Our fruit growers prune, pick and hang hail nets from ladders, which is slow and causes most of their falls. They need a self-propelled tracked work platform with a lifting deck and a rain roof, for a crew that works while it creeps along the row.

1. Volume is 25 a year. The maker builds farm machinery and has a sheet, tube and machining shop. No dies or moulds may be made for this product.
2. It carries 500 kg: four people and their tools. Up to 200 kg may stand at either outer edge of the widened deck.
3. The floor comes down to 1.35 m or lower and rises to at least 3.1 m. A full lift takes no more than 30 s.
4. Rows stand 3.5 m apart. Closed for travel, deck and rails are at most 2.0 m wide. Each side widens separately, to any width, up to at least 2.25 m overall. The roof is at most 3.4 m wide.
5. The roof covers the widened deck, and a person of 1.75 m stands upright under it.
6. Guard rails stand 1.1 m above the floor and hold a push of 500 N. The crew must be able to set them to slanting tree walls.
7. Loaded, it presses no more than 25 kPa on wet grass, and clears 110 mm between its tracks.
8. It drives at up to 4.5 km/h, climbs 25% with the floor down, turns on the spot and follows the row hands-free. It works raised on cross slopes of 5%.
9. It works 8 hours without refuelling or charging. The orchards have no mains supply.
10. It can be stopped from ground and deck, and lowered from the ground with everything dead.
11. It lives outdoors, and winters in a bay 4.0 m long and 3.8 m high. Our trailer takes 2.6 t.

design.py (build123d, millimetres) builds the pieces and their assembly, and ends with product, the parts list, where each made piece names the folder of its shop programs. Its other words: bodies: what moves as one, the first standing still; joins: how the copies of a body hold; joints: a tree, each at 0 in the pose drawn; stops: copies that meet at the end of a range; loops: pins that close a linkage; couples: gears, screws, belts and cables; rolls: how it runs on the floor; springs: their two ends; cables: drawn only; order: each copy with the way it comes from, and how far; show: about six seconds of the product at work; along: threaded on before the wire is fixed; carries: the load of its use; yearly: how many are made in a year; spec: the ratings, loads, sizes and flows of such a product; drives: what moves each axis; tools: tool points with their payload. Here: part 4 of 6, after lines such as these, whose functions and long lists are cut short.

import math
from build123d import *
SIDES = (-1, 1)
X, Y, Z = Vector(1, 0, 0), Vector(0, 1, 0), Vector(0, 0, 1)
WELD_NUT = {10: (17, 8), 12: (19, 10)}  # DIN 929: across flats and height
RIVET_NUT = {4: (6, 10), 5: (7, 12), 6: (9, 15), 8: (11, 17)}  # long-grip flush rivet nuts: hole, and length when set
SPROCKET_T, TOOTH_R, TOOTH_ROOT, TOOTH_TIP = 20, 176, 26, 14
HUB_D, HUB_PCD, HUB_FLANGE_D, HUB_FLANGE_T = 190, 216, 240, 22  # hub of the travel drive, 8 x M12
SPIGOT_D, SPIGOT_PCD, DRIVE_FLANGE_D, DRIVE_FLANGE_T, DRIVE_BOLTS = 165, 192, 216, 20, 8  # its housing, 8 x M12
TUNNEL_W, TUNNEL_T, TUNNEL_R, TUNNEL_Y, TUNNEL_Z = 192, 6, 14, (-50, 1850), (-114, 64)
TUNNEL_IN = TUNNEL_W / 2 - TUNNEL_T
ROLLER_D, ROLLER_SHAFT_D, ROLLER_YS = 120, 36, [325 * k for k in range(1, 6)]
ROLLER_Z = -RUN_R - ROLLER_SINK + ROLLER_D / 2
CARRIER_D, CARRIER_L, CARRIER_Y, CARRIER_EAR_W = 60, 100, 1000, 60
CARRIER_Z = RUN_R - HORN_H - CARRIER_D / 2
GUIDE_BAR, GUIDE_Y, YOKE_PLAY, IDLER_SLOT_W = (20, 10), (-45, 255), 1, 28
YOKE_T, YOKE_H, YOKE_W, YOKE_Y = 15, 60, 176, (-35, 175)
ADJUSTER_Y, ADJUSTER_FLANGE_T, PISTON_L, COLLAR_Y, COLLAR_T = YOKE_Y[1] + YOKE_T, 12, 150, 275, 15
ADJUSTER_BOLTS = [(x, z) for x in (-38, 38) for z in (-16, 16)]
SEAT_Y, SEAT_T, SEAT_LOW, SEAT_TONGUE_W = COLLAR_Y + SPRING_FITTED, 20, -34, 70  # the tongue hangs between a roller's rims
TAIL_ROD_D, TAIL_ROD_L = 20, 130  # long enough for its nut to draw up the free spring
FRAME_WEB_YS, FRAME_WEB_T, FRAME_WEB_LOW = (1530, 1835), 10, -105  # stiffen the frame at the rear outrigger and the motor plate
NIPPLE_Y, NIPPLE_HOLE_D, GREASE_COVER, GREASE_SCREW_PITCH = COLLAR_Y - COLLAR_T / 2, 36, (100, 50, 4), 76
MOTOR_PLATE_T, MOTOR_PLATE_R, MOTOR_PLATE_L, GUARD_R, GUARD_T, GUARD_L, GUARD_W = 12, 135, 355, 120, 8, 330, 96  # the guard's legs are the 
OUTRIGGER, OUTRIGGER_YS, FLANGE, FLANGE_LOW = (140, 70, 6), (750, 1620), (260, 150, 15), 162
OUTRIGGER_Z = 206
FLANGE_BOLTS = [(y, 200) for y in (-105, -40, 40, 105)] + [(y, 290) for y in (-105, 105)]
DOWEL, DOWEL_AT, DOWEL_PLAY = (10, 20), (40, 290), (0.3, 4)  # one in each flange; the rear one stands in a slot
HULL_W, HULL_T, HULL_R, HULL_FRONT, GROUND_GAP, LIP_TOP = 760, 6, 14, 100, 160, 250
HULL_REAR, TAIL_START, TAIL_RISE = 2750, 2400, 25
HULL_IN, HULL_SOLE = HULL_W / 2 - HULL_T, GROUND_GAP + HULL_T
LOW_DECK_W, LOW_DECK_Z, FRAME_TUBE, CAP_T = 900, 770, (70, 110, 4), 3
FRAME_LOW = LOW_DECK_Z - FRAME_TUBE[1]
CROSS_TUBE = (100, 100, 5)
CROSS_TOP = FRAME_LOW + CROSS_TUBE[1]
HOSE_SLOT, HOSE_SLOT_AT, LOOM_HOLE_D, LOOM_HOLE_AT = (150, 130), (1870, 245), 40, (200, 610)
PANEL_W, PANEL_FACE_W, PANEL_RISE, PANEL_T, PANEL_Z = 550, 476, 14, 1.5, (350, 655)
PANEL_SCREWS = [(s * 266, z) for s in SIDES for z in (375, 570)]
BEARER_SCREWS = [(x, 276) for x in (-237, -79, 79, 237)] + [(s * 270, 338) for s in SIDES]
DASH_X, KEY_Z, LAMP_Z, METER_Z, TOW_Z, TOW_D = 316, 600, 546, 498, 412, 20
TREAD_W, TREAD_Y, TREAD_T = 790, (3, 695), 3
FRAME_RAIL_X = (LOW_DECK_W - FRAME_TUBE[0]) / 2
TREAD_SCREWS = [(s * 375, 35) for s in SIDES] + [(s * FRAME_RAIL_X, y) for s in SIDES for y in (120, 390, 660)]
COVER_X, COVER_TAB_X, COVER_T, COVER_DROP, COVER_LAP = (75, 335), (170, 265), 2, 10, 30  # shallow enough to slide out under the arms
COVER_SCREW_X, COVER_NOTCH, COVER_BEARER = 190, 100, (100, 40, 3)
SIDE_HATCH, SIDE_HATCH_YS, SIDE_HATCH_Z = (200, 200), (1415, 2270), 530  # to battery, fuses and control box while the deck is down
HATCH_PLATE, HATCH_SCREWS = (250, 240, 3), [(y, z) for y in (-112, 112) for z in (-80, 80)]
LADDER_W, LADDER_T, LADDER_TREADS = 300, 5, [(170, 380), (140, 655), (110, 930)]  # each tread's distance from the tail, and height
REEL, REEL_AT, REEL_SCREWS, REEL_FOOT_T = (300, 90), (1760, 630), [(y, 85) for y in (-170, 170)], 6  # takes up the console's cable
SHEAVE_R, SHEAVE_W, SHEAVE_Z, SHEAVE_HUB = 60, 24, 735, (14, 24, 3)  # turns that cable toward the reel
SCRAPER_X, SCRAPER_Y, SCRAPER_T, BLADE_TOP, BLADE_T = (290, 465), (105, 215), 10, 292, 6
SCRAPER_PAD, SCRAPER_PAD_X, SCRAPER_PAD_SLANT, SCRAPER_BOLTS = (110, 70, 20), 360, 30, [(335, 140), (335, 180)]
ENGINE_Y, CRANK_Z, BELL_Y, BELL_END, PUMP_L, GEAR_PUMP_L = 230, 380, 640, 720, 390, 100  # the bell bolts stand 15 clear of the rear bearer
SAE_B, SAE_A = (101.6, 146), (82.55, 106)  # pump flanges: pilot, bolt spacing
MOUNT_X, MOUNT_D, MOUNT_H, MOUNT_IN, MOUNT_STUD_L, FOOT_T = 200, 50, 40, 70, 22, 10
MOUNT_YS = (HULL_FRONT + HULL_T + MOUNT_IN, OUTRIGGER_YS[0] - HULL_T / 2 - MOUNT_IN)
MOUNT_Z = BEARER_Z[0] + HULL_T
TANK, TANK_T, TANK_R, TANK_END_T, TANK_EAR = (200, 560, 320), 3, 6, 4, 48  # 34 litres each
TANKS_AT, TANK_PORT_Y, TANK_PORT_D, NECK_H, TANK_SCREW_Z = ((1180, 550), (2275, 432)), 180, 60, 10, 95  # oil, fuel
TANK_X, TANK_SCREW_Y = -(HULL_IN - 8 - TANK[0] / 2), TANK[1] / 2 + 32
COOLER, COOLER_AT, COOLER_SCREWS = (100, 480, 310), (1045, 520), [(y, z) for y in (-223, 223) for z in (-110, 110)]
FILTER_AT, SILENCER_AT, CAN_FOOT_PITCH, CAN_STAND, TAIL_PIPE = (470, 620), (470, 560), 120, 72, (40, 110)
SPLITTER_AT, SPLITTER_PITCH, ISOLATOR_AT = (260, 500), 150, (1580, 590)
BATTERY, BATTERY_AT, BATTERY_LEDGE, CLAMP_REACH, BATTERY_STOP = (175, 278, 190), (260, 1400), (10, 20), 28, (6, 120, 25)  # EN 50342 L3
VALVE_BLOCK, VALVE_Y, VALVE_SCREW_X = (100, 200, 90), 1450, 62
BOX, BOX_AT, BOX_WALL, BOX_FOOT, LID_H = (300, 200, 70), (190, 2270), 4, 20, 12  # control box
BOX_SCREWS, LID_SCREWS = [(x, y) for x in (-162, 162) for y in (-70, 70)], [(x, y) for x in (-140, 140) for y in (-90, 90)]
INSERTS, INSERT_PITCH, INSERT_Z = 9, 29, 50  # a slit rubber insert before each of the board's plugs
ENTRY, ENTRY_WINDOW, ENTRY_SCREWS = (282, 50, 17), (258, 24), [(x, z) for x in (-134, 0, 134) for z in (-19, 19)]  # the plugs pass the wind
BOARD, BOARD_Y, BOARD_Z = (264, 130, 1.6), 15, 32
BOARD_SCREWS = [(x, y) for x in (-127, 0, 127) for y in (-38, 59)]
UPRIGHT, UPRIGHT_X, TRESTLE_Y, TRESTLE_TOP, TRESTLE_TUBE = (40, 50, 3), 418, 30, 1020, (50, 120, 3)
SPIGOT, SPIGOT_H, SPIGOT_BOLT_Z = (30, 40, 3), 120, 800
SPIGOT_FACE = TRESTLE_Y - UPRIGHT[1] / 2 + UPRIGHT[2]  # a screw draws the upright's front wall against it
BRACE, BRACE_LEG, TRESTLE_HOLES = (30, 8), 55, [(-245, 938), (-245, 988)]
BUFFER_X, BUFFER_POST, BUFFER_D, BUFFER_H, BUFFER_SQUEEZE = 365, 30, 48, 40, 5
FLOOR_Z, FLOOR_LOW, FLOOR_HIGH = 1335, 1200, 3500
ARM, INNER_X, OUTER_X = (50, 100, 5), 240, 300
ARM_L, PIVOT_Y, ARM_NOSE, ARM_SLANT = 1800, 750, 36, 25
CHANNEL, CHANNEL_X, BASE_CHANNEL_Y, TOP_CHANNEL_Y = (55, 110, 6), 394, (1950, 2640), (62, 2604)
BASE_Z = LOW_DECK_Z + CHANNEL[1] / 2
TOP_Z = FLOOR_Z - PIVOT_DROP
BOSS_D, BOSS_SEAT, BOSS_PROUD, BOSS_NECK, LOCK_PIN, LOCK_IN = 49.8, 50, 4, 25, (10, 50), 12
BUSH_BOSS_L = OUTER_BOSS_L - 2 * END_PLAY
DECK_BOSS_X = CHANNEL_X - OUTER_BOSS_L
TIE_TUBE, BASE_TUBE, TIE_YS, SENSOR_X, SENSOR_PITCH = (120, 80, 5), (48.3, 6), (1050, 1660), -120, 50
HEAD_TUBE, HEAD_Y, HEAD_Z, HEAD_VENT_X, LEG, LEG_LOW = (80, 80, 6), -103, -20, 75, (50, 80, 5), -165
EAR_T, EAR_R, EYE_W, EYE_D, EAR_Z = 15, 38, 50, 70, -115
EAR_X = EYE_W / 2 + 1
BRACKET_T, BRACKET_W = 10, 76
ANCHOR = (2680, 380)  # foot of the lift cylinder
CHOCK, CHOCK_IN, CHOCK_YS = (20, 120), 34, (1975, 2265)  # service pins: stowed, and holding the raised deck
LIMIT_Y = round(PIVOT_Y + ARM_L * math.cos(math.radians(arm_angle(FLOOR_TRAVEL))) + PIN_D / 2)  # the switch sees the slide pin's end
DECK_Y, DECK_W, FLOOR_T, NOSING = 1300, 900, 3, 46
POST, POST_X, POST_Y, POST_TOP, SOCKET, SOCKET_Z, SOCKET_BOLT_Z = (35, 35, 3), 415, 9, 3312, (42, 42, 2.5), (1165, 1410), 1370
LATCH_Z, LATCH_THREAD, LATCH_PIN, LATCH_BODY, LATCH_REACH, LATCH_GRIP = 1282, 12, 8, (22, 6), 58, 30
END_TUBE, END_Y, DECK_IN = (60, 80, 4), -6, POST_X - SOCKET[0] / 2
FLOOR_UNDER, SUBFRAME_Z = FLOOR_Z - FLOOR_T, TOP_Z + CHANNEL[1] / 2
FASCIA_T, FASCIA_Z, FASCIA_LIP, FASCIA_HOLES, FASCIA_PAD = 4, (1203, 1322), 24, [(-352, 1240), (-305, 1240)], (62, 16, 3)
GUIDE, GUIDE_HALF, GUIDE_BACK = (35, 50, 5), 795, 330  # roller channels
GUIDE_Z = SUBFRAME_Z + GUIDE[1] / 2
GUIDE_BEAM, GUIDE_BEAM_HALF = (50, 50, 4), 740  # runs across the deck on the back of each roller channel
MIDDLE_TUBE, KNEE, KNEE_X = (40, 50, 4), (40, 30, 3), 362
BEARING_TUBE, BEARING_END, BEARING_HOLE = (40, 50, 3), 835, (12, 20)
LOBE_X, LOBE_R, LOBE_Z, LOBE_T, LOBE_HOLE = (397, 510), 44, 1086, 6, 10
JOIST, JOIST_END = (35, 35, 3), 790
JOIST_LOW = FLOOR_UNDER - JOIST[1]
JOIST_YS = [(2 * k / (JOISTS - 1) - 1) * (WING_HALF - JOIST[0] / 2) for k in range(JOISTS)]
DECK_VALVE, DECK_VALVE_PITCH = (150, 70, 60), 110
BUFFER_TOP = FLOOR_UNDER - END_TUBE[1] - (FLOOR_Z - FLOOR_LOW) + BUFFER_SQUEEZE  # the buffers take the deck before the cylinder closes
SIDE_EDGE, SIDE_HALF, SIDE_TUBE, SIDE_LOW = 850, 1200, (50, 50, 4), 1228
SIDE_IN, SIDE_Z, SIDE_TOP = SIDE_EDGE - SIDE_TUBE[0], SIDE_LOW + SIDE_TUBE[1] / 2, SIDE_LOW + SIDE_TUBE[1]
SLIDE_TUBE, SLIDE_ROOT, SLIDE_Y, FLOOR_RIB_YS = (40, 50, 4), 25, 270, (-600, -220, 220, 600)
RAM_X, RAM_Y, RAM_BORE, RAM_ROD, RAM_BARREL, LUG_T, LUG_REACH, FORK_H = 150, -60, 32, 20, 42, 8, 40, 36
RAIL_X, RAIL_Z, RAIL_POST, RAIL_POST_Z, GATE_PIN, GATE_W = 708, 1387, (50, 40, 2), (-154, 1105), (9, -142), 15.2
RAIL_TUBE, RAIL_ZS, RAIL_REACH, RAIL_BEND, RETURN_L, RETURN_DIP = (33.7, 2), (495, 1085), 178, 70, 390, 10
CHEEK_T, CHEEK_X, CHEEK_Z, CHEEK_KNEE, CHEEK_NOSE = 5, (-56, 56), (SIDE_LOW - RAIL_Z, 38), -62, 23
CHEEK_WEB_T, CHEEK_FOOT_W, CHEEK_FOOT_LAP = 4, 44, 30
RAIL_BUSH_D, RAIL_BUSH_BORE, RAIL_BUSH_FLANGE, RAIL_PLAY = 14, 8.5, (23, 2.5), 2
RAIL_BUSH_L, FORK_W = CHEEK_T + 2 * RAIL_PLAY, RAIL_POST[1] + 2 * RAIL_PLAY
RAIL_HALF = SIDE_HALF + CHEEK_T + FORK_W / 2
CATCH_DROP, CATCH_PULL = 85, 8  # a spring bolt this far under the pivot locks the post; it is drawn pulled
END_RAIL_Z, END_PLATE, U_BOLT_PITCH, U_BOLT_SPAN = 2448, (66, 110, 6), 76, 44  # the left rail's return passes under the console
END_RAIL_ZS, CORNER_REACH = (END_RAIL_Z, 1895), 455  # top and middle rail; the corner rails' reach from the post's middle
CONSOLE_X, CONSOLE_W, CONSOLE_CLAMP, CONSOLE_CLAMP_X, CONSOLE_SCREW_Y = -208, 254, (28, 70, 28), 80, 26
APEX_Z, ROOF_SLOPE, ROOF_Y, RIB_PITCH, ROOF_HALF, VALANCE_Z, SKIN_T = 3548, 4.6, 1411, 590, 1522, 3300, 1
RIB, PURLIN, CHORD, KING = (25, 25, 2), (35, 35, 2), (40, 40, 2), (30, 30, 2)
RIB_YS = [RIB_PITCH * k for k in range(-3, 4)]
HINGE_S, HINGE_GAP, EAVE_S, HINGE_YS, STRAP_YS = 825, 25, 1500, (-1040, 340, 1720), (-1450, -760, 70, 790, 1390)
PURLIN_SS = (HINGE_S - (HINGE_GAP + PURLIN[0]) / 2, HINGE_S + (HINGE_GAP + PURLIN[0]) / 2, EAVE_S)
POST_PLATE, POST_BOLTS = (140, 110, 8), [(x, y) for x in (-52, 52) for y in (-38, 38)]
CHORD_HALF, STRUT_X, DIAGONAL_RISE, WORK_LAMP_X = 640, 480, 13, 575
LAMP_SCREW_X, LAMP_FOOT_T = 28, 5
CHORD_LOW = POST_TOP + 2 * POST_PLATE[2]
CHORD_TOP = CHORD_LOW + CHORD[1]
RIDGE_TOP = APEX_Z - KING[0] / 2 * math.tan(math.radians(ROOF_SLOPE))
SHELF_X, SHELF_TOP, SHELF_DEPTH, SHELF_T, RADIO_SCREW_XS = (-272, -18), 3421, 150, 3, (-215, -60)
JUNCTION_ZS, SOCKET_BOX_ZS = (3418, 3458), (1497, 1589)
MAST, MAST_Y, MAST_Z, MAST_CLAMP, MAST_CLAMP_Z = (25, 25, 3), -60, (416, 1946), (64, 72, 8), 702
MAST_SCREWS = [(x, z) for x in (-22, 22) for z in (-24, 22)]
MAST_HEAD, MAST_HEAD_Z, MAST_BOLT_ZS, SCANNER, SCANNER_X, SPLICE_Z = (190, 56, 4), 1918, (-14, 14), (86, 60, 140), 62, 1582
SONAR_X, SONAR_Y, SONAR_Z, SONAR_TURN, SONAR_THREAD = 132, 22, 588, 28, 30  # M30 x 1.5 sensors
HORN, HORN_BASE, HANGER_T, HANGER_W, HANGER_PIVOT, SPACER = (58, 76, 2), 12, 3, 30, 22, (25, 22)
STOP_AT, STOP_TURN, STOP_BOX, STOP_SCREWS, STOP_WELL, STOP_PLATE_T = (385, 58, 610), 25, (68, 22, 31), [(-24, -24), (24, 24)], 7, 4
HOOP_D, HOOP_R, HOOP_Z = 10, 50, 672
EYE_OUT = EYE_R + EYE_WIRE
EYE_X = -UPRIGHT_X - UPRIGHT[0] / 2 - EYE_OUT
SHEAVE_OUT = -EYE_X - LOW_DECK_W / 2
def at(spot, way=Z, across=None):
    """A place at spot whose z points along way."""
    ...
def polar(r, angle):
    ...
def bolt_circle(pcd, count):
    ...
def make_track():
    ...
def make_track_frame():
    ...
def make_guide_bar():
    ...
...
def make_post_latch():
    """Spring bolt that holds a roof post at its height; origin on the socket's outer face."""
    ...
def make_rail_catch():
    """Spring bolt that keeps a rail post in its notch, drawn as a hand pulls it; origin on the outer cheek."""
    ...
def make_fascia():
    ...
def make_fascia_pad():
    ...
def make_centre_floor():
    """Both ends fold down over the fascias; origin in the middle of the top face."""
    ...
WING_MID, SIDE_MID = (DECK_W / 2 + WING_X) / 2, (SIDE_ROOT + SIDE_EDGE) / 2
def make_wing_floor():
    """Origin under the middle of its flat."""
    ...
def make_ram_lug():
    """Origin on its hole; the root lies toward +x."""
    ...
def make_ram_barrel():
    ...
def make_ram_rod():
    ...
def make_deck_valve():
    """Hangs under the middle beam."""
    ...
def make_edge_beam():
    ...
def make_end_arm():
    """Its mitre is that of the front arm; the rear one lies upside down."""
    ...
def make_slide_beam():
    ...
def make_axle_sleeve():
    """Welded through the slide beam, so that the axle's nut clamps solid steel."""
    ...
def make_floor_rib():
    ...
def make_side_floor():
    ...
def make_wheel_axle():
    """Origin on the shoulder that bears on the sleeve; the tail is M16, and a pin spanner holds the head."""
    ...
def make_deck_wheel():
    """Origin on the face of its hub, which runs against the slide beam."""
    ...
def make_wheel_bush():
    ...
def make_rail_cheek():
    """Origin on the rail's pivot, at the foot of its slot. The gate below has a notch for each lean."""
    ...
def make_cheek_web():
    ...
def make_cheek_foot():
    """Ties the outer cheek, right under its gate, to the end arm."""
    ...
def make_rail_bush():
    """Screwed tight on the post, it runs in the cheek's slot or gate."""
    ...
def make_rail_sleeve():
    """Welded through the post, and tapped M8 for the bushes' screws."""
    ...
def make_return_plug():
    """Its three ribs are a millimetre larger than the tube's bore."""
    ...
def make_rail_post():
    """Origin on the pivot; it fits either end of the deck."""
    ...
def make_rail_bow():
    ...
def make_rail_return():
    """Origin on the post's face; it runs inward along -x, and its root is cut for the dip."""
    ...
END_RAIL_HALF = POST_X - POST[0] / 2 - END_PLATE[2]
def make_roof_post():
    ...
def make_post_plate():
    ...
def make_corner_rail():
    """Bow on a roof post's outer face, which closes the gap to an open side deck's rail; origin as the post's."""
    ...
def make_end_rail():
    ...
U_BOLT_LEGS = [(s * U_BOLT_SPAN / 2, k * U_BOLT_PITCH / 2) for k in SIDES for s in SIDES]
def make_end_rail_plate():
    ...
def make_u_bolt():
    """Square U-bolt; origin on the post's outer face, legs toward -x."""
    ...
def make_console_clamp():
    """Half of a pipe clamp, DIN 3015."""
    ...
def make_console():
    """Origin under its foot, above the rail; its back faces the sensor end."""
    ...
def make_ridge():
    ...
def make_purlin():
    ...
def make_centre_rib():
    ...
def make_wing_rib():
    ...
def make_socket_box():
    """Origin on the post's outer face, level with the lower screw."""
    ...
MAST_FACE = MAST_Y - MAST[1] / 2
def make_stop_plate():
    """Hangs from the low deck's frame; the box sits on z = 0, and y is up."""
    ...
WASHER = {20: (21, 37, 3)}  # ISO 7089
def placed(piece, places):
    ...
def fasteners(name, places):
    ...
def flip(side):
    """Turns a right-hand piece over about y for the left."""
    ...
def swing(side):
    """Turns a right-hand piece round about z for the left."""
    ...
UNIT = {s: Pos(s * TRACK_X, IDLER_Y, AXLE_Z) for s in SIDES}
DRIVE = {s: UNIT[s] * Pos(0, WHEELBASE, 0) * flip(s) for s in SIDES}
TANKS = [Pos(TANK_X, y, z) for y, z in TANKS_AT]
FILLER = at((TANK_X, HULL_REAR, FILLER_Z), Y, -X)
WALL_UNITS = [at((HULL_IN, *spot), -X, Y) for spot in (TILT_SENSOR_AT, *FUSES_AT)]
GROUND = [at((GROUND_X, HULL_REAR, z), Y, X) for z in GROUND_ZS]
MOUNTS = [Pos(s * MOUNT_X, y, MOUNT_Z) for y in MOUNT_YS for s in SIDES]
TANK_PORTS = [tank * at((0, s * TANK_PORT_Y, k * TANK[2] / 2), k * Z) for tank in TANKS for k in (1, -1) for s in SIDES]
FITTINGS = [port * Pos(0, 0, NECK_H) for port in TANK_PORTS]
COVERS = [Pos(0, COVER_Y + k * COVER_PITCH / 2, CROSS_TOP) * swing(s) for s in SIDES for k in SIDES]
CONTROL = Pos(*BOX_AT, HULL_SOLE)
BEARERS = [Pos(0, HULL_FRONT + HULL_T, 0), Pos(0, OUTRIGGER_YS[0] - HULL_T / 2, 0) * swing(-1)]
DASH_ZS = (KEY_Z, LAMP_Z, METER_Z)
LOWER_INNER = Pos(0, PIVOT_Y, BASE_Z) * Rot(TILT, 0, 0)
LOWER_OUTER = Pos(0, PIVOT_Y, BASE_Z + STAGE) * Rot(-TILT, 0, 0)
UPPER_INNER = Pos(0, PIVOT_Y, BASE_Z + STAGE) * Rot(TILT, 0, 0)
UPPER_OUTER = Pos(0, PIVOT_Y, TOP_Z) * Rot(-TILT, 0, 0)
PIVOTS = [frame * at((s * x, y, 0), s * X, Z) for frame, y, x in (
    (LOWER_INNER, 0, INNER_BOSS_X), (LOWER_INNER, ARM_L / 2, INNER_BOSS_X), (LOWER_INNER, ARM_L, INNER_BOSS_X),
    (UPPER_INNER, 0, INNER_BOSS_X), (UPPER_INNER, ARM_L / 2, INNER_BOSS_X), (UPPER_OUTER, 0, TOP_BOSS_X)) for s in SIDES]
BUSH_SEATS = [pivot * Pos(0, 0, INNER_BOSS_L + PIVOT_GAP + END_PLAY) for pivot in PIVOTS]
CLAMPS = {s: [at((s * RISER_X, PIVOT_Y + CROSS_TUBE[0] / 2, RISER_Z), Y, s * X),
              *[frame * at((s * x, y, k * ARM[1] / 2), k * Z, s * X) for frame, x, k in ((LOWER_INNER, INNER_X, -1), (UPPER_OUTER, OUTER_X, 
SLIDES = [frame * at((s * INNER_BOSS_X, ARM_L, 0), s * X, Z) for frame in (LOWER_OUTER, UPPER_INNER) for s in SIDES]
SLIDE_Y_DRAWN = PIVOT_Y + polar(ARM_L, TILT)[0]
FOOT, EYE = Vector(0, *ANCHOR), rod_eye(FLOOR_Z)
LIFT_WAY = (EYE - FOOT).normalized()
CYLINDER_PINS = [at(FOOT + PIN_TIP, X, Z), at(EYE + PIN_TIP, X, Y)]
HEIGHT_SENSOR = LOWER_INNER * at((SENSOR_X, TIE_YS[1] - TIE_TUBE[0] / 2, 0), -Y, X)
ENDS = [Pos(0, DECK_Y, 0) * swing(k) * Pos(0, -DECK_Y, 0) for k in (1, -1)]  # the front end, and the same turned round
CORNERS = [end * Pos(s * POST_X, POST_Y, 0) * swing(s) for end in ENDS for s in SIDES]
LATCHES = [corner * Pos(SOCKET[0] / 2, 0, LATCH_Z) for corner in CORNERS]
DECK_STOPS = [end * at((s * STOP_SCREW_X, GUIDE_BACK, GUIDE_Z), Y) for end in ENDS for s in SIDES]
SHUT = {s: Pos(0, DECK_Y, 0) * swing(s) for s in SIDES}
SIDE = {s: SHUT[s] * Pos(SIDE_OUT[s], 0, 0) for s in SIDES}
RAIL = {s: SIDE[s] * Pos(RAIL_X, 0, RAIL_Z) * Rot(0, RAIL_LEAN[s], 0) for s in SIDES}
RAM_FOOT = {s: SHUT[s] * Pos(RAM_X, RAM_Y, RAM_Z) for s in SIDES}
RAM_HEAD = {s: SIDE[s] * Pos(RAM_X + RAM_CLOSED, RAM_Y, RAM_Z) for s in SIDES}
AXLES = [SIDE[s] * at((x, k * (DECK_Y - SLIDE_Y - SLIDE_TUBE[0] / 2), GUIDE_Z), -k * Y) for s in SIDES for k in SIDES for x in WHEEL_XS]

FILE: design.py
# On each rail: the pivot's inner bushes, its outer ones, and those in the gates.
RAIL_PINS = [RAIL[s] * at((x, k * (RAIL_HALF + j * RAIL_POST[1] / 2), z), j * k * Y) for s in SIDES for (x, z), j in (((0, 0), -1), ((0, 0), 1), (GATE_PIN, 1)) for k in SIDES]
RETURNS = [RAIL[s] * Pos(-RAIL_POST[0] / 2, k * RAIL_HALF, z) * Rot(0, -RETURN_DIP, 0) for s in SIDES for z in RAIL_ZS for k in SIDES]
CATCHES = [SIDE[s] * at((RAIL_X, k * (RAIL_HALF + FORK_W / 2 + CHEEK_T), RAIL_Z - CATCH_DROP), Z, k * Y) for s in SIDES for k in SIDES]
CONSOLE = Pos(CONSOLE_X, POST_Y, END_RAIL_Z + CONSOLE_CLAMP[2])

SLOPE = {s: Pos(0, ROOF_Y, APEX_Z) * swing(s) * Rot(0, ROOF_SLOPE, 0) for s in SIDES}
HINGES = [SLOPE[s] * Pos(HINGE_S, s * y, -PURLIN[1]) for s in SIDES for y in HINGE_YS]
REAR_Y = 2 * DECK_Y - POST_Y
SHELF = Pos(0, REAR_Y + CHORD[0] / 2, SHELF_TOP)

SONARS = [Pos(s * SONAR_X, SONAR_Y, SONAR_Z) * swing(s) * Rot(0, 0, -s * SONAR_TURN) * Pos(HANGER_PIVOT, 0, 0) for s in SIDES]
STOP_WAYS = [Vector(s * polar(1, STOP_TURN)[0], -polar(1, STOP_TURN)[1], 0) for s in SIDES]
STOPS = [at((s * STOP_AT[0], *STOP_AT[1:]), way, Z.cross(way)) for s, way in zip(SIDES, STOP_WAYS)]
SADDLE = at((0, 0, MAST_CLAMP_Z), -Y, X)
EYE_ZS, DECK_EYE = (995, 800), at((-POST_X, POST_Y - SOCKET[1] / 2 - EYE_OUT, 1350), -X - Z, -Y)
SHEAVE, REEL_FACE = at((EYE_X, *SHEAVE_AT), -X), Pos(-LOW_DECK_W / 2, *REEL_AT)

# Rivet nuts by what they hold: their thread, and for each the copy that it is set in and its seat.
RIVETED = {
    "tread plate": (6, [("Nose beam-1" if y < FRAME_TUBE[0] else f"Frame rail-{1 + (x > 0)}", Pos(x, y, LOW_DECK_Z)) for x, y in TREAD_SCREWS]),
    "bay covers": (6, [(f"Cross beam-{1 + (k > 0)}", Pos(s * COVER_SCREW_X, y - k * COVER_SCREW_IN, CROSS_TOP)) for s in SIDES for y, k in zip(CROSS_YS, SIDES)]
                   + [(f"Cover bearer-{1 + (s > 0)}", Pos(s * COVER_SCREW_X, COVER_Y + k * COVER_SCREW_IN, CROSS_TOP)) for s in SIDES for k in SIDES]),
    "sheave": (8, [("Frame rail-1", at((-LOW_DECK_W / 2, *SHEAVE_AT), -X))]),
    "reel": (8, [("Frame rail-1", at((-LOW_DECK_W / 2, *spot), -X)) for spot in REEL_NUTS]),
    "saddle": (6, [("Nose beam-1", SADDLE * Pos(x, z, 0)) for x, z in MAST_SCREWS]),
    "hangers": (8, [("Nose beam-1", at((s * SONAR_X, SONAR_Y, FRAME_LOW), -Z)) for s in SIDES]),
    **{name: (8, [(f"Tank end-{2 * n + 1 + (s > 0)}", at((-HULL_IN, y + s * TANK_SCREW_Y, z + k * TANK_SCREW_Z), -X)) for s in SIDES for k in SIDES])
       for n, (name, (y, z)) in enumerate(zip(("oil tank", "fuel tank"), TANKS_AT))},
    "mast head": (5, [("Mast-1", at((0, MAST_FACE, MAST_HEAD_Z + z), -Y)) for z in MAST_BOLT_ZS]),
    "splitter": (4, [("Mast-1", at((0, MAST_FACE, SPLICE_Z), -Y))]),
    "deck valve": (6, [("Middle beam-1", at((s * DECK_VALVE_PITCH / 2, DECK_Y, SUBFRAME_Z), -Z)) for s in SIDES]),
    "socket box": (6, [("Roof post-4", at((-POST_X - POST[0] / 2, REAR_Y, z), -X)) for z in SOCKET_BOX_ZS]),
    "lamps": (5, [("Chord-2", Pos(s * WORK_LAMP_X + k * LAMP_SCREW_X, REAR_Y, CHORD_TOP)) for s in SIDES for k in SIDES]),
    "junction box": (5, [("Strut-4", at((-STRUT_X, REAR_Y - RIB[1] / 2, z), -Y)) for z in JUNCTION_ZS]),
}
RIVETS = {size: [(name, *nut) for name, (thread, nuts) in RIVETED.items() if thread == size for nut in nuts] for size in RIVET_NUT}


def over(name, grip):
    """Places of the screws that clamp this thickness on a set of rivet nuts."""
    return [seat * Pos(0, 0, grip) for _, seat in RIVETED[name][1]]


if __name__ == "__main__":
    assembly = Compound(children=[
        Pos() * make_hull_floor(),  # Hull floor-1
        Pos(-HULL_IN - HULL_T / 2, 0, 0) * make_hull_side_left(),  # Left hull side-1
        Pos(HULL_IN + HULL_T / 2, 0, 0) * make_hull_side_right(),  # Right hull side-1
        Pos(0, HULL_FRONT, 0) * make_nose_plate(),  # Nose plate-1
        Pos(0, TAIL_END, 0) * make_tail_plate(),  # Tail plate-1
        *placed(make_bulkhead(), [Pos(0, y, 0) for y in OUTRIGGER_YS]),  # Bulkhead
        *placed(make_cross_beam(), [Pos(0, y, CROSS_TOP - CROSS_TUBE[1] / 2) * swing(k) for y, k in zip(CROSS_YS, (1, -1))]),  # Cross beam
        *placed(make_frame_rail(), [Pos(s * FRAME_RAIL_X, 0, FRAME_LOW + FRAME_TUBE[1] / 2) for s in SIDES]),  # Frame rail
        Pos(0, FRAME_TUBE[0] / 2, FRAME_LOW + FRAME_TUBE[1] / 2) * make_nose_beam(),  # Nose beam-1
        *placed(make_nose_cap(), [Pos(s * (LOW_DECK_W - CAP_T) / 2, FRAME_TUBE[0] / 2, FRAME_LOW + FRAME_TUBE[1] / 2) for s in SIDES]),  # Nose cap
        *placed(make_anchor_lug(), [Pos(s * (EAR_X + EAR_T / 2), *ANCHOR) for s in SIDES]),  # Anchor lug
        *placed(make_pivot_cheek(), [Pos(s * (OUTER_X + k * (ARM[0] - BRACKET_T) / 2), PIVOT_Y, BASE_Z) for s in SIDES for k in SIDES]),  # Pivot cheek
        *placed(make_base_channel(), [Pos(s * CHANNEL_X, BASE_CHANNEL_Y[0], BASE_Z) * flip(s) for s in SIDES]),  # Base channel
        *placed(make_service_pin(), [Pos(s * (CHANNEL_X - CHOCK_IN), CHOCK_YS[0], LOW_DECK_Z + CHANNEL[1]) for s in SIDES]),  # Service pin
        Pos(0, HULL_FRONT, FRAME_LOW) * make_edge_guard(),  # Edge guard-1
        *placed(make_trestle_spigot(), [Pos(s * UPRIGHT_X, SPIGOT_FACE + SPIGOT[1] / 2, LOW_DECK_Z) for s in SIDES]),  # Trestle spigot
        *placed(make_stop_hoop(), [Pos(s * LOW_DECK_W / 2, 0, HOOP_Z) * Rot(0, 0, 135 + s * 45) for s in SIDES]),  # Stop hoop
        *placed(make_stop_plate(), STOPS),  # Stop plate
        Pos(0, HULL_FRONT, PANEL_Z[0]) * make_green_panel(),  # Green panel-1
        Pos(0, TREAD_MID, LOW_DECK_Z) * make_tread_plate(),  # Tread plate-1
        *placed(make_cover_bearer(), [Pos(0, COVER_Y, CROSS_TOP - COVER_BEARER[1] / 2) * swing(s) for s in SIDES]),  # Cover bearer
        *placed(make_bay_cover(), COVERS),  # Bay cover
        *placed(make_side_hatch(), [Pos(HULL_W / 2, y, SIDE_HATCH_Z) for y in SIDE_HATCH_YS]),  # Side hatch
        *placed(make_ladder_side(), [Pos(s * (LADDER_W + LADDER_T) / 2, HULL_REAR, 0) for s in SIDES]),  # Ladder side
        *placed(make_ladder_tread(), [Pos(0, HULL_REAR + y, z) for y, z in LADDER_TREADS]),  # Ladder tread
        *placed(make_hull_grommet(), [at((s * HULL_IN, *LOOM_HOLE_AT), s * X) for s in SIDES] + [at((-HULL_IN, *REEL_LEAD_AT), -X)]),  # Hull grommet
        *fasteners("Sheet screw", [at((x, HULL_FRONT - PANEL_T, z), -Y) for x, z in PANEL_SCREWS] + [at((HULL_W / 2 + HATCH_PLATE[2], y, z), X) for y, z in HATCH_TAPS]),  # Sheet screw
        *fasteners("Cover screw", over("tread plate", TREAD_T) + over("bay covers", COVER_T)),  # Cover screw
        *placed(make_scraper_arm(), [Pos(0, sum(SCRAPER_Y) / 2, GROUND_GAP - SCRAPER_T / 2) * flip(s) for s in SIDES]),  # Scraper arm
        *placed(make_scraper_blade(), [Pos(0, SCRAPER_Y[0] + 2 * BLADE_T, GROUND_GAP) * swing(s) for s in SIDES]),  # Scraper blade
        *placed(make_scraper_pad(), [Pos(s * SCRAPER_PAD_X, sum(SCRAPER_Y) / 2, GROUND_GAP - SCRAPER_T) * swing(s) for s in SIDES]),  # Scraper pad
        *fasteners("Scraper bolt", [Pos(s * x, y, HULL_SOLE) for s in SIDES for x, y in SCRAPER_BOLTS]),  # Scraper bolt

        *placed(make_track(), UNIT.values()),  # Track
        *placed(make_track_frame(), UNIT.values()),  # Track frame
        *placed(make_guide_bar(), [UNIT[s] * Pos(k * (TUNNEL_IN - GUIDE_BAR[0] / 2), sum(GUIDE_Y) / 2, j * ((YOKE_H + GUIDE_BAR[1]) / 2 + YOKE_PLAY)) for s in SIDES for j in (1, -1) for k in SIDES]),  # Guide bar
        *placed(make_spring_seat(), [UNIT[s] * Pos(0, SEAT_Y, 0) for s in SIDES]),  # Spring seat
        *placed(make_frame_web(), [UNIT[s] * Pos(0, y, 0) for s in SIDES for y in FRAME_WEB_YS]),  # Frame web
        *placed(make_motor_plate(), [DRIVE[s] * Pos(DRIVE_FACE - MOTOR_PLATE_T / 2, 0, 0) * flip(s) for s in SIDES]),  # Motor plate
        *placed(make_motor_guard(), [DRIVE[s] * Pos(DRIVE_FACE - MOTOR_PLATE_T - GUARD_W / 2, 0, 0) for s in SIDES]),  # Motor guard
        *placed(make_outrigger(), [Pos(s * (HULL_W / 2 + FLANGE[2] + OUTRIGGER_L / 2), y, OUTRIGGER_Z) for s in SIDES for y in OUTRIGGER_YS]),  # Outrigger
        *placed(make_outrigger_flange(), [Pos(s * (HULL_W + FLANGE[2]) / 2, y, FLANGE_LOW) for s in SIDES for y in OUTRIGGER_YS]),  # Outrigger flange
        *placed(make_outrigger_dowel(), [at((s * (HULL_W / 2 + FLANGE[2]), y + DOWEL_AT[0], DOWEL_AT[1]), -s * X) for s in SIDES for y in OUTRIGGER_YS]),  # Outrigger dowel
        *fasteners("Outrigger bolt", [at((s * HULL_IN, y + dy, z), -s * X) for s in SIDES for y in OUTRIGGER_YS for dy, z in FLANGE_BOLTS]),  # Outrigger bolt
        *placed(make_carrier_ear(), [UNIT[s] * Pos(k * (CARRIER_L + TUNNEL_T) / 2, CARRIER_Y, CARRIER_Z) for s in SIDES for k in SIDES]),  # Carrier ear
        *placed(make_carrier_roller(), [UNIT[s] * Pos(0, CARRIER_Y, CARRIER_Z) for s in SIDES]),  # Carrier roller
        *placed(make_carrier_shaft(), [UNIT[s] * Pos(0, CARRIER_Y, CARRIER_Z) for s in SIDES]),  # Carrier shaft
        *fasteners("Carrier bolt", [UNIT[s] * at((k * (CARRIER_L / 2 + TUNNEL_T), CARRIER_Y, CARRIER_Z), k * X) for s in SIDES for k in SIDES]),  # Carrier bolt
        *placed(make_track_roller(), [UNIT[s] * Pos(0, y, ROLLER_Z) for s in SIDES for y in ROLLER_YS]),  # Track roller
        *placed(make_roller_shaft(), [UNIT[s] * Pos(0, y, ROLLER_Z) for s in SIDES for y in ROLLER_YS]),  # Roller shaft
        *fasteners("Roller bolt", [UNIT[s] * at((k * TUNNEL_W / 2, y, ROLLER_Z), k * X) for s in SIDES for k in SIDES for y in ROLLER_YS]),  # Roller bolt
        *placed(make_yoke_cheek(), [UNIT[s] * Pos(k * (YOKE_W - YOKE_T) / 2, 0, 0) for s in SIDES for k in SIDES]),  # Yoke cheek
        *placed(make_yoke_back(), [UNIT[s] * Pos(0, YOKE_Y[1], 0) for s in SIDES]),  # Yoke back
        *placed(make_idler(), UNIT.values()),  # Idler
        *placed(make_idler_shaft(), UNIT.values()),  # Idler shaft
        *fasteners("Idler screw", [UNIT[s] * at((k * YOKE_W / 2, 0, 0), k * X) for s in SIDES for k in SIDES]),  # Idler screw
        *placed(make_adjuster_piston(), [UNIT[s] * Pos(0, ADJUSTER_Y, 0) for s in SIDES]),  # Adjuster piston
        *placed(make_adjuster_barrel(), [UNIT[s] * Pos(0, COLLAR_Y, 0) * flip(s) for s in SIDES]),  # Adjuster barrel
        *fasteners("Adjuster screw", [UNIT[s] * at((x, ADJUSTER_Y + ADJUSTER_FLANGE_T, z), Y) for s in SIDES for x, z in ADJUSTER_BOLTS]),  # Adjuster screw
        *placed(make_recoil_spring(), [UNIT[s] * at((0, COLLAR_Y, 0), Y) for s in SIDES]),  # Recoil spring
        *fasteners("Tail rod washer", [UNIT[s] * at((0, SEAT_Y + SEAT_T, 0), Y) for s in SIDES]),  # Tail rod washer
        *fasteners("Tail rod nut", [UNIT[s] * at((0, SEAT_Y + SEAT_T + WASHER[TAIL_ROD_D][2], 0), Y) for s in SIDES]),  # Tail rod nut
        *placed(make_grease_cover(), [UNIT[s] * flip(s) * Pos(TUNNEL_W / 2, NIPPLE_Y, 0) for s in SIDES]),  # Grease cover
        *fasteners("Grease cover screw", [UNIT[s] * at((s * (TUNNEL_W / 2 + GREASE_COVER[2]), NIPPLE_Y + k * GREASE_SCREW_PITCH / 2, 0), s * X) for s in SIDES for k in SIDES]),  # Grease cover screw
        *placed(make_drive_motor(), DRIVE.values()),  # Drive motor
        *placed(make_drive_hub(), DRIVE.values()),  # Drive hub
        *placed(make_sprocket(), DRIVE.values()),  # Sprocket
        *fasteners("Drive bolt", [DRIVE[s] * at((DRIVE_FACE - MOTOR_PLATE_T, y, z), -X) for s in SIDES for y, z in bolt_circle(SPIGOT_PCD, DRIVE_BOLTS)]),  # Drive bolt
        *fasteners("Sprocket screw", [DRIVE[s] * at((SPROCKET_T / 2, y, z), X) for s in SIDES for y, z in bolt_circle(HUB_PCD, DRIVE_BOLTS)]),  # Sprocket screw

        *placed(make_engine_bearer(), BEARERS),  # Engine bearer
        *fasteners("Bearer screw", [bearer * at((x, -HULL_T, z), -Y) for bearer in BEARERS for x, z in BEARER_SCREWS]),  # Bearer screw
        *placed(make_engine_mount(), MOUNTS),  # Engine mount
        *fasteners("Mount nut", [mount * at((0, 0, -HULL_T), -Z) for mount in MOUNTS]),  # Mount nut
        *fasteners("Mount bolt", [Pos(s * MOUNT_X, y, MOUNT_Z + MOUNT_H + FOOT_T) for y in MOUNT_YS for s in SIDES]),  # Mount bolt
        Pos(0, 0, CRANK_Z) * make_engine(),  # Engine-1
        Pos(0, 0, CRANK_Z) * make_coupling(),  # Coupling-1
        *fasteners("Coupling screw", [at((x, y + 14, CRANK_Z + z), Y) for x, y, z in FLYWHEEL_TAPS]),  # Coupling screw
        Pos(0, BELL_END, CRANK_Z) * make_pump_plate(),  # Pump plate-1
        *fasteners("Bell bolt", [at((x, BELL_END, CRANK_Z + z), Y) for x, _, z in BELL_TAPS]),  # Bell bolt
        Pos(0, BELL_END, CRANK_Z) * make_travel_pump(),  # Travel pump-1
        Pos(0, BELL_END + PUMP_L, CRANK_Z) * make_gear_pump(),  # Gear pump-1
        *fasteners("Pump bolt", [at((s * SAE_B[1] / 2, BELL_END + 15, CRANK_Z), Y) for s in SIDES]),  # Pump bolt
        *fasteners("Gear pump bolt", [at((s * SAE_A[1] / 2, BELL_END + PUMP_L + 12, CRANK_Z), Y) for s in SIDES]),  # Gear pump bolt
        Pos(-HULL_IN, *FILTER_AT) * make_air_filter(),  # Air filter-1
        Pos(HULL_IN, *SILENCER_AT) * flip(-1) * make_silencer(),  # Silencer-1
        Pos(HULL_IN, *COOLER_AT) * make_cooler(),  # Cooler-1
        *placed(make_tank_half(), [tank * flip(k) for tank in TANKS for k in (1, -1)]),  # Tank half
        *placed(make_tank_end(), [tank * Rot(turn, 0, 0) * Pos(0, TANK[1] / 2, 0) for tank in TANKS for turn in (180, 0)]),  # Tank end
        *placed(make_tank_neck(), TANK_PORTS + [FILLER]),  # Tank neck
        TANKS[0] * make_tank_baffle(),  # Tank baffle-1
        FITTINGS[0] * make_return_filter(),  # Return filter-1
        FITTINGS[1] * make_oil_filler(),  # Oil filler-1
        FITTINGS[2] * make_drain_manifold(),  # Drain manifold-1
        FITTINGS[5] * make_filler_elbow(),  # Filler elbow-1
        FILLER * Pos(0, 0, NECK_H) * make_filler_cap(),  # Filler cap-1
        *placed(make_strainer(), [FITTINGS[3], FITTINGS[6]]),  # Strainer
        *placed(make_tank_plug(), [FITTINGS[4], FITTINGS[7]]),  # Tank plug
        *fasteners("Tank screw", over("oil tank", HULL_T) + over("fuel tank", HULL_T)),  # Tank screw
        Pos(-HULL_IN, *SPLITTER_AT) * make_distributor(),  # Distributor-1
        *fasteners("Wall screw", [at((s * HULL_W / 2, y, z), s * X) for s in SIDES for y, z in unit_screws(s)]),  # Wall screw
        Pos(*BATTERY_AT, HULL_SOLE) * make_battery(),  # Battery-1
        *placed(make_battery_clamp(), [Pos(*BATTERY_AT, HULL_SOLE) * swing(k) * Pos(0, BATTERY[1] / 2, 0) for k in SIDES]),  # Battery clamp
        *placed(make_battery_stop(), [Pos(BATTERY_AT[0] + s * (BATTERY[0] + BATTERY_STOP[0]) / 2, BATTERY_AT[1], HULL_SOLE) for s in SIDES]),  # Battery stop
        Pos(0, VALVE_Y, HULL_SOLE) * make_valve_block(),  # Valve block-1
        *fasteners("Valve screw", [Pos(x, y, HULL_SOLE + 10) for x, y in FLOOR_TAPS[4:8]]),  # Valve screw
        *fasteners("Battery screw", [Pos(x, y, HULL_SOLE + 3) for x, y in FLOOR_TAPS[:4]]),  # Battery screw
        *fasteners("Floor screw", [Pos(x, y, HULL_SOLE + 6) for x, y in FLOOR_TAPS[8:]]),  # Floor screw
        CONTROL * make_control_box(),  # Control box-1
        CONTROL * Pos(0, 0, BOX_FOOT + BOX[2]) * make_box_lid(),  # Box lid-1
        CONTROL * Pos(0, BOARD_Y, BOARD_Z) * make_control_board(),  # Control board-1
        CONTROL * Pos(0, -BOX[1] / 2, INSERT_Z) * make_cable_entry(),  # Cable entry-1
        *fasteners("Entry screw", [CONTROL * at((x, y - ENTRY[2], z), -Y) for x, y, z in ENTRY_TAPS]),  # Entry screw
        *fasteners("Board screw", [CONTROL * Pos(x, y + BOARD_Y, BOARD_Z + BOARD[2]) for x, y in BOARD_SCREWS]),  # Board screw
        *fasteners("Lid screw", [CONTROL * Pos(x, y, BOX_FOOT + BOX[2] + LID_H) for x, y in LID_SCREWS]),  # Lid screw
        at((-DASH_X, HULL_FRONT, KEY_Z), -Y, X) * make_key_switch(),  # Key switch-1
        at((-DASH_X, HULL_FRONT, LAMP_Z), -Y, X) * make_warning_lamp(),  # Warning lamp-1
        at((-DASH_X, HULL_FRONT, METER_Z), -Y, X) * make_hour_meter(),  # Hour meter-1
        at((HULL_W / 2, *ISOLATOR_AT), X, Z) * make_isolator(),  # Isolator-1
        WALL_UNITS[0] * make_inclination_sensor(),  # Tilt sensor-1
        *placed(make_supply_fuse(), WALL_UNITS[1:]),  # Supply fuse
        GROUND[1] * make_ground_switch(),  # Ground switch-1
        GROUND[2] * make_lowering_handle(),  # Lowering handle-1
        *placed(make_panel_nut(), [at((-DASH_X, HULL_FRONT + HULL_T, z), Y) for z in DASH_ZS] + [at((HULL_IN, *ISOLATOR_AT), -X)] + [seat * at((0, 0, -HULL_T), -Z) for seat in GROUND]),  # Panel nut
        at((CHANNEL_X - CHANNEL[2] + 0.5, LIMIT_Y, BASE_Z), X) * make_limit_switch(),  # Limit switch-1

        *placed(make_trestle_upright(), [Pos(s * UPRIGHT_X, TRESTLE_Y, LOW_DECK_Z) for s in SIDES]),  # Trestle upright
        Pos(0, TRESTLE_Y, TRESTLE_Z) * make_trestle_beam(),  # Trestle beam-1
        *placed(make_trestle_brace(), [at((s * (TRESTLE_HALF - BRACE_LEG / 2), TRESTLE_Y, TRESTLE_TOP - TRESTLE_TUBE[1] - BRACE_LEG / 2), (s, 0, 1), (1, 0, -s)) for s in SIDES]),  # Trestle brace
        *placed(make_buffer_post(), [Pos(s * BUFFER_X, TRESTLE_Y, TRESTLE_TOP) for s in SIDES]),  # Buffer post
        *placed(make_buffer(), [Pos(s * BUFFER_X, TRESTLE_Y, BUFFER_TOP - BUFFER_H) for s in SIDES]),  # Buffer
        *placed(make_tube_cap(), [Pos(s * UPRIGHT_X, TRESTLE_Y, TRESTLE_TOP - CAP_T) * Rot(0, 0, 90) for s in SIDES]
                + [RAIL[s] * Pos(0, k * RAIL_HALF, RAIL_POST_Z[1]) for s in SIDES for k in SIDES]),  # Tube cap
        *placed(make_cable_eye(), [Pos(EYE_X, TRESTLE_Y, z) * Rot(0, 0, 180) for z in EYE_ZS] + [DECK_EYE]),  # Cable eye
        DECK_EYE * make_cable_grip(),  # Cable grip-1
        SHEAVE * make_cable_sheave(),  # Cable sheave-1
        SHEAVE * make_sheave_hub(),  # Sheave hub-1
        *fasteners("Sheave screw", over("sheave", SHEAVE_OUT + SHEAVE_W / 2 + SHEAVE_HUB[2])),  # Sheave screw
        REEL_FACE * make_cable_reel(),  # Cable reel-1
        *fasteners("Reel screw", over("reel", REEL_FOOT_T)),  # Reel screw
        *fasteners("Trestle bolt", [at((s * UPRIGHT_X, TRESTLE_Y - UPRIGHT[1] / 2, SPIGOT_BOLT_Z), -Y) for s in SIDES]),  # Trestle bolt
        *placed(make_weld_nut(10), [at((s * UPRIGHT_X, SPIGOT_FACE + SPIGOT[2], SPIGOT_BOLT_Z), Y, Z) for s in SIDES]),  # Trestle nut

        *placed(make_scissor_arm(), [frame * Pos(s * x, 0, 0) * flip(k) for frame, x, k in ((LOWER_INNER, INNER_X, 1), (LOWER_OUTER, OUTER_X, -1), (UPPER_INNER, INNER_X, 1)) for s in SIDES]),  # Scissor arm
        *placed(make_top_arm(), [UPPER_OUTER * Pos(s * OUTER_X, 0, 0) for s in SIDES]),  # Top arm
        *placed(make_pin_boss(), PIVOTS),  # Pin boss
        *placed(make_bush_boss(), BUSH_SEATS[:2]),  # Hull boss
        *placed(make_bush_boss(), BUSH_SEATS[2:-2]),  # Bush boss

        *placed(make_deck_boss(), BUSH_SEATS[-2:]),  # Deck boss
        *placed(make_bush(), [seat * at((0, 0, z), way) for z, way in ((0, -Z), (BUSH_BOSS_L, Z)) for seat in BUSH_SEATS]),  # Bush
        *placed(make_pivot_pin(), PIVOTS),  # Pivot pin
        *placed(make_slide_boss(), SLIDES),  # Slide boss
        *placed(make_slide_pin(), SLIDES),  # Slide pin
        *placed(make_slide_block(), [at((s * DECK_BOSS_X, SLIDE_Y_DRAWN, z), s * X, Z) for z in (BASE_Z, TOP_Z) for s in SIDES]),  # Slide block
        *placed(make_cylinder_pin(), CYLINDER_PINS),  # Cylinder pin
        CYLINDER_PINS[0] * make_pin_collar(),  # Anchor collar-1
        CYLINDER_PINS[1] * make_pin_collar(),  # Pin collar-1
        *placed(make_spring_pin(), [pin_tip * at((0, 0, LOCK_IN), X) for pin_tip in PIVOTS + SLIDES + CYLINDER_PINS]),  # Spring pin
        *placed(make_tie_beam(), [LOWER_INNER * Pos(0, TIE_YS[1], 0)] + [UPPER_INNER * Pos(0, y, 0) for y in TIE_YS]),  # Tie beam
        *placed(make_base_tube(), [LOWER_INNER * Pos(0, y, 0) for y in (0, ARM_L)]),  # Base tube
        *placed(make_clamp_plate(), CLAMPS[-1] + CLAMPS[1]),  # Clamp plate
        *placed(make_hose_clamp(), CLAMPS[-1]),  # Hose clamp
        *placed(make_loom_clamp(), CLAMPS[1]),  # Loom clamp
        *fasteners("Clamp screw", [seat * Pos(0, 0, CLAMP_TOP) for seat in CLAMPS[-1] + CLAMPS[1]]),  # Clamp screw
        UPPER_OUTER * Pos(0, HEAD_Y, HEAD_Z) * make_head_beam(),  # Head beam-1
        *placed(make_head_leg(), [UPPER_OUTER * Pos(s * OUTER_X, HEAD_Y, 0) for s in SIDES]),  # Head leg
        *placed(make_leg_cap(), [UPPER_OUTER * Pos(s * OUTER_X, HEAD_Y, LEG_LOW) for s in SIDES]),  # Leg cap
        *placed(make_head_web(), [UPPER_OUTER * Pos(s * HEAD_HALF, HEAD_Y - HEAD_TUBE[0] / 4, HEAD_UNDER) * swing(s) for s in SIDES]),  # Head web
        *placed(make_rod_ear(), [UPPER_OUTER * Pos(s * (EAR_X + EAR_T / 2), HEAD_Y, EAR_Z) for s in SIDES]),  # Rod ear
        UPPER_OUTER * Pos(0, HEAD_FRONT, 0) * make_ear_shield(),  # Ear shield-1
        at(FOOT, LIFT_WAY, X) * make_lift_barrel(),  # Lift barrel-1
        at(EYE, LIFT_WAY, X) * make_lift_rod(),  # Lift rod-1
        HEIGHT_SENSOR * make_inclination_sensor(),  # Height sensor-1
        *fasteners("Sensor screw", [unit * Pos(s * SENSOR_PITCH / 2, 0, 5) for unit in (HEIGHT_SENSOR, *WALL_UNITS) for s in SIDES]),  # Sensor screw

        *placed(make_top_channel(), [Pos(s * CHANNEL_X, PIVOT_Y, TOP_Z) * flip(s) for s in SIDES]),  # Top channel
        *placed(make_guide_channel(), [end * Pos(0, GUIDE_BACK, GUIDE_Z) for end in ENDS]),  # Guide channel
        *placed(make_bearing_tube(), [end * Pos(s * (CHANNEL_X + BEARING_END) / 2, GUIDE_BACK - GUIDE[0] / 2, SUBFRAME_Z - BEARING_TUBE[1] / 2) * swing(s) for end in ENDS for s in SIDES]),  # Bearing tube
        *placed(make_guide_beam(), [end * Pos(0, GUIDE_BACK + GUIDE_BEAM[0] / 2, GUIDE_Z) for end in ENDS]),  # Guide beam
        *placed(make_lashing_lug(), [end * Pos(s * sum(LOBE_X) / 2, GUIDE_BACK + (BEARING_TUBE[0] - GUIDE[0] + LOBE_T) / 2, LOBE_Z) for end in ENDS for s in SIDES]),  # Lashing lug
        Pos(0, DECK_Y, GUIDE_Z) * make_middle_beam(),  # Middle beam-1
        *placed(make_joist_foot(), [Pos(s * KNEE_X, DECK_Y + y, SUBFRAME_Z) for s in SIDES for y in JOIST_YS]),  # Joist foot
        *placed(make_joist(), [Pos(0, DECK_Y + y, JOIST_LOW + JOIST[1] / 2) for y in JOIST_YS]),  # Joist
        *placed(make_knee(), [end * Pos(s * KNEE_X, END_Y + END_TUBE[0] + KNEE[1] / 2, SUBFRAME_Z) for end in ENDS for s in SIDES]),  # Knee
        *placed(make_end_beam(), [end * Pos(0, END_Y + END_TUBE[0] / 2, FLOOR_UNDER - END_TUBE[1] / 2) for end in ENDS]),  # End beam
        *placed(make_post_socket(), CORNERS),  # Post socket
        *placed(make_socket_rim(), [corner * Pos(0, 0, SOCKET_Z[1]) for corner in CORNERS]),  # Socket rim
        *placed(make_fascia(), [end * Pos(0, END_Y, 0) for end in ENDS]),  # Fascia
        *placed(make_fascia_pad(), [end * Pos(s * (BUFFER_X - 4), END_Y - FASCIA_T, FASCIA_Z[0] + 18) for end in ENDS for s in SIDES]),  # Fascia pad
        Pos(0, DECK_Y, FLOOR_Z) * make_centre_floor(),  # Centre floor-1
        *placed(make_wing_floor(), [SHUT[s] * Pos(WING_MID, 0, FLOOR_UNDER) for s in SIDES]),  # Wing floor
        *fasteners("Deck stop screw", [seat * Pos(0, 0, WELD_NUT[10][1]) for seat in DECK_STOPS]),  # Deck stop screw
        *placed(make_weld_nut(10), DECK_STOPS),  # Deck stop nut
        *placed(make_ram_lug(), [RAM_FOOT[s] * Rot(0, 0, 90) for s in SIDES] + list(RAM_HEAD.values())),  # Ram lug
        *placed(make_ram_barrel(), RAM_FOOT.values()),  # Ram barrel
        *placed(make_ram_rod(), RAM_HEAD.values()),  # Ram rod
        *fasteners("Ram bolt", [fork * at((0, 0, -FORK_H / 2), -Z) for fork in (*RAM_FOOT.values(), *RAM_HEAD.values())]),  # Ram bolt
        Pos(0, DECK_Y, SUBFRAME_Z) * make_deck_valve(),  # Deck valve-1
        *fasteners("Deck valve screw", over("deck valve", DECK_VALVE[2])),  # Deck valve screw

        *placed(make_edge_beam(), [SIDE[s] * Pos(SIDE_IN + SIDE_TUBE[0] / 2, 0, SIDE_Z) for s in SIDES]),  # Edge beam
        *placed(make_end_arm(), [SIDE[s] * Pos(0, 0, SIDE_Z) * Rot(turn, 0, 0) * Pos(0, SIDE_TUBE[0] / 2 - SIDE_HALF, 0) for s in SIDES for turn in (0, 180)]),  # End arm
        *placed(make_slide_beam(), [SIDE[s] * Pos(0, k * (DECK_Y - SLIDE_Y), SIDE_Z) for s in SIDES for k in SIDES]),  # Slide beam
        *placed(make_floor_rib(), [SIDE[s] * Pos(0, y, SIDE_TOP - JOIST[1] / 2) for s in SIDES for y in FLOOR_RIB_YS]),  # Floor rib
        *placed(make_side_floor(), [SIDE[s] * Pos(SIDE_MID, 0, SIDE_TOP) for s in SIDES]),  # Side floor
        *placed(make_rail_cheek(), [SIDE[s] * Pos(RAIL_X, k * (RAIL_HALF + j * (FORK_W + CHEEK_T) / 2), RAIL_Z) for s in SIDES for j in SIDES for k in SIDES]),  # Rail cheek
        *placed(make_cheek_web(), [SIDE[s] * Pos(RAIL_X + x - math.copysign(CHEEK_WEB_T / 2, x), k * RAIL_HALF, SIDE_LOW) for s in SIDES for x in CHEEK_X for k in SIDES]),  # Cheek web
        *placed(make_cheek_foot(), [SIDE[s] * Pos(RAIL_X, k * (RAIL_HALF - CHEEK_FOOT_LAP / 2), SIDE_LOW) for s in SIDES for k in SIDES]),  # Cheek foot
        *placed(make_wheel_axle(), AXLES),  # Wheel axle
        *placed(make_deck_wheel(), AXLES),  # Deck wheel
        *placed(make_wheel_bush(), [axle * Pos(0, 0, 1) for axle in AXLES]),  # Wheel bush
        *placed(make_axle_sleeve(), AXLES),  # Axle sleeve
        *fasteners("Axle nut", [axle * at((0, 0, -SLIDE_TUBE[0]), -Z) for axle in AXLES]),  # Axle nut
        *placed(make_rail_post(), [RAIL[s] * Pos(0, k * RAIL_HALF, 0) for s in SIDES for k in SIDES]),  # Rail post
        *placed(make_rail_bow(), [RAIL[s] * Pos(0, 0, z) for s in SIDES for z in RAIL_ZS]),  # Rail bow
        *placed(make_rail_return(), RETURNS),  # Rail return
        *placed(make_return_plug(), [tube * at((-RETURN_L, 0, 0), -X) for tube in RETURNS]),  # Return plug
        *placed(make_rail_sleeve(), RAIL_PINS[2:6] + RAIL_PINS[8:]),  # Rail sleeve
        *placed(make_rail_bush(), RAIL_PINS),  # Rail bush
        *fasteners("Rail screw", [pin * Pos(0, 0, RAIL_BUSH_L + RAIL_BUSH_FLANGE[1]) for pin in RAIL_PINS]),  # Rail screw
        *placed(make_weld_nut(LATCH_THREAD), [catch * at((0, 0, 0), X) for catch in CATCHES]),  # Catch nut
        *placed(make_rail_catch(), CATCHES),  # Rail catch

        *placed(make_roof_post(), CORNERS),  # Roof post
        *fasteners("Post bolt", [corner * at((POST[0] / 2 + 16, 0, SOCKET_BOLT_Z), X) for corner in CORNERS]),  # Post bolt
        *placed(make_weld_nut(LATCH_THREAD), [corner * at((SOCKET[0] / 2, 0, z), X) for z in (SOCKET_BOLT_Z, LATCH_Z) for corner in CORNERS]),  # Post nut
        *placed(make_post_latch(), LATCHES),  # Post latch
        *placed(make_post_plate(), [corner * Pos(0, 0, POST_TOP + k * POST_PLATE[2]) for k in (0, 1) for corner in CORNERS]),  # Post plate
        *fasteners("Roof bolt", [corner * at((x, y, POST_TOP), -Z) for corner in CORNERS for x, y in POST_BOLTS]),  # Roof bolt
        *fasteners("Roof nut", [corner * Pos(x, y, CHORD_LOW) for corner in CORNERS for x, y in POST_BOLTS]),  # Roof nut
        *placed(make_corner_rail(), CORNERS),  # Corner rail
        *placed(make_end_rail(), [Pos(0, POST_Y, level) for level in END_RAIL_ZS]),  # End rail
        *placed(make_end_rail_plate(), [Pos(s * (END_RAIL_HALF + END_PLATE[2] / 2), POST_Y, level) for s in SIDES for level in END_RAIL_ZS]),  # End rail plate
        *placed(make_u_bolt(), [corner * Pos(POST[0] / 2, 0, level + k * U_BOLT_PITCH / 2) for corner in CORNERS[:2] for level in END_RAIL_ZS for k in SIDES]),  # U-bolt
        *fasteners("U-bolt nut", [at((s * END_RAIL_HALF, POST_Y + y, level + z), -s * X) for s in SIDES for level in END_RAIL_ZS for y, z in U_BOLT_LEGS]),  # U-bolt nut
        CONSOLE * make_console(),  # Console-1
        *placed(make_console_clamp(), [Pos(CONSOLE_X + s * CONSOLE_CLAMP_X, POST_Y, END_RAIL_Z) * Rot(turn, 0, 0) for turn in (0, 180) for s in SIDES]),  # Console clamp
        *fasteners("Console screw", [CONSOLE * at((s * CONSOLE_CLAMP_X, k * CONSOLE_SCREW_Y, -2 * CONSOLE_CLAMP[2]), -Z) for s in SIDES for k in SIDES]),  # Console screw
        Pos(-POST_X - POST[0] / 2, REAR_Y, SOCKET_BOX_ZS[0]) * make_socket_box(),  # Socket box-1
        *fasteners("Socket box screw", over("socket box", 6)),  # Socket box screw

        Pos(0, ROOF_Y, RIDGE_TOP - KING[1] / 2) * make_ridge(),  # Ridge-1
        *placed(make_purlin(), [SLOPE[s] * Pos(run, 0, -PURLIN[1] / 2) for s in SIDES for run in PURLIN_SS]),  # Purlin
        *placed(make_centre_rib(), [SLOPE[s] * Pos(0, s * y, -RIB[1] / 2) for s in SIDES for y in (POST_Y - ROOF_Y, *RIB_YS)]),  # Centre rib
        *placed(make_wing_rib(), [SLOPE[s] * Pos(sum(PURLIN_SS[1:]) / 2, y, -RIB[1] / 2) for s in SIDES for y in RIB_YS]),  # Wing rib
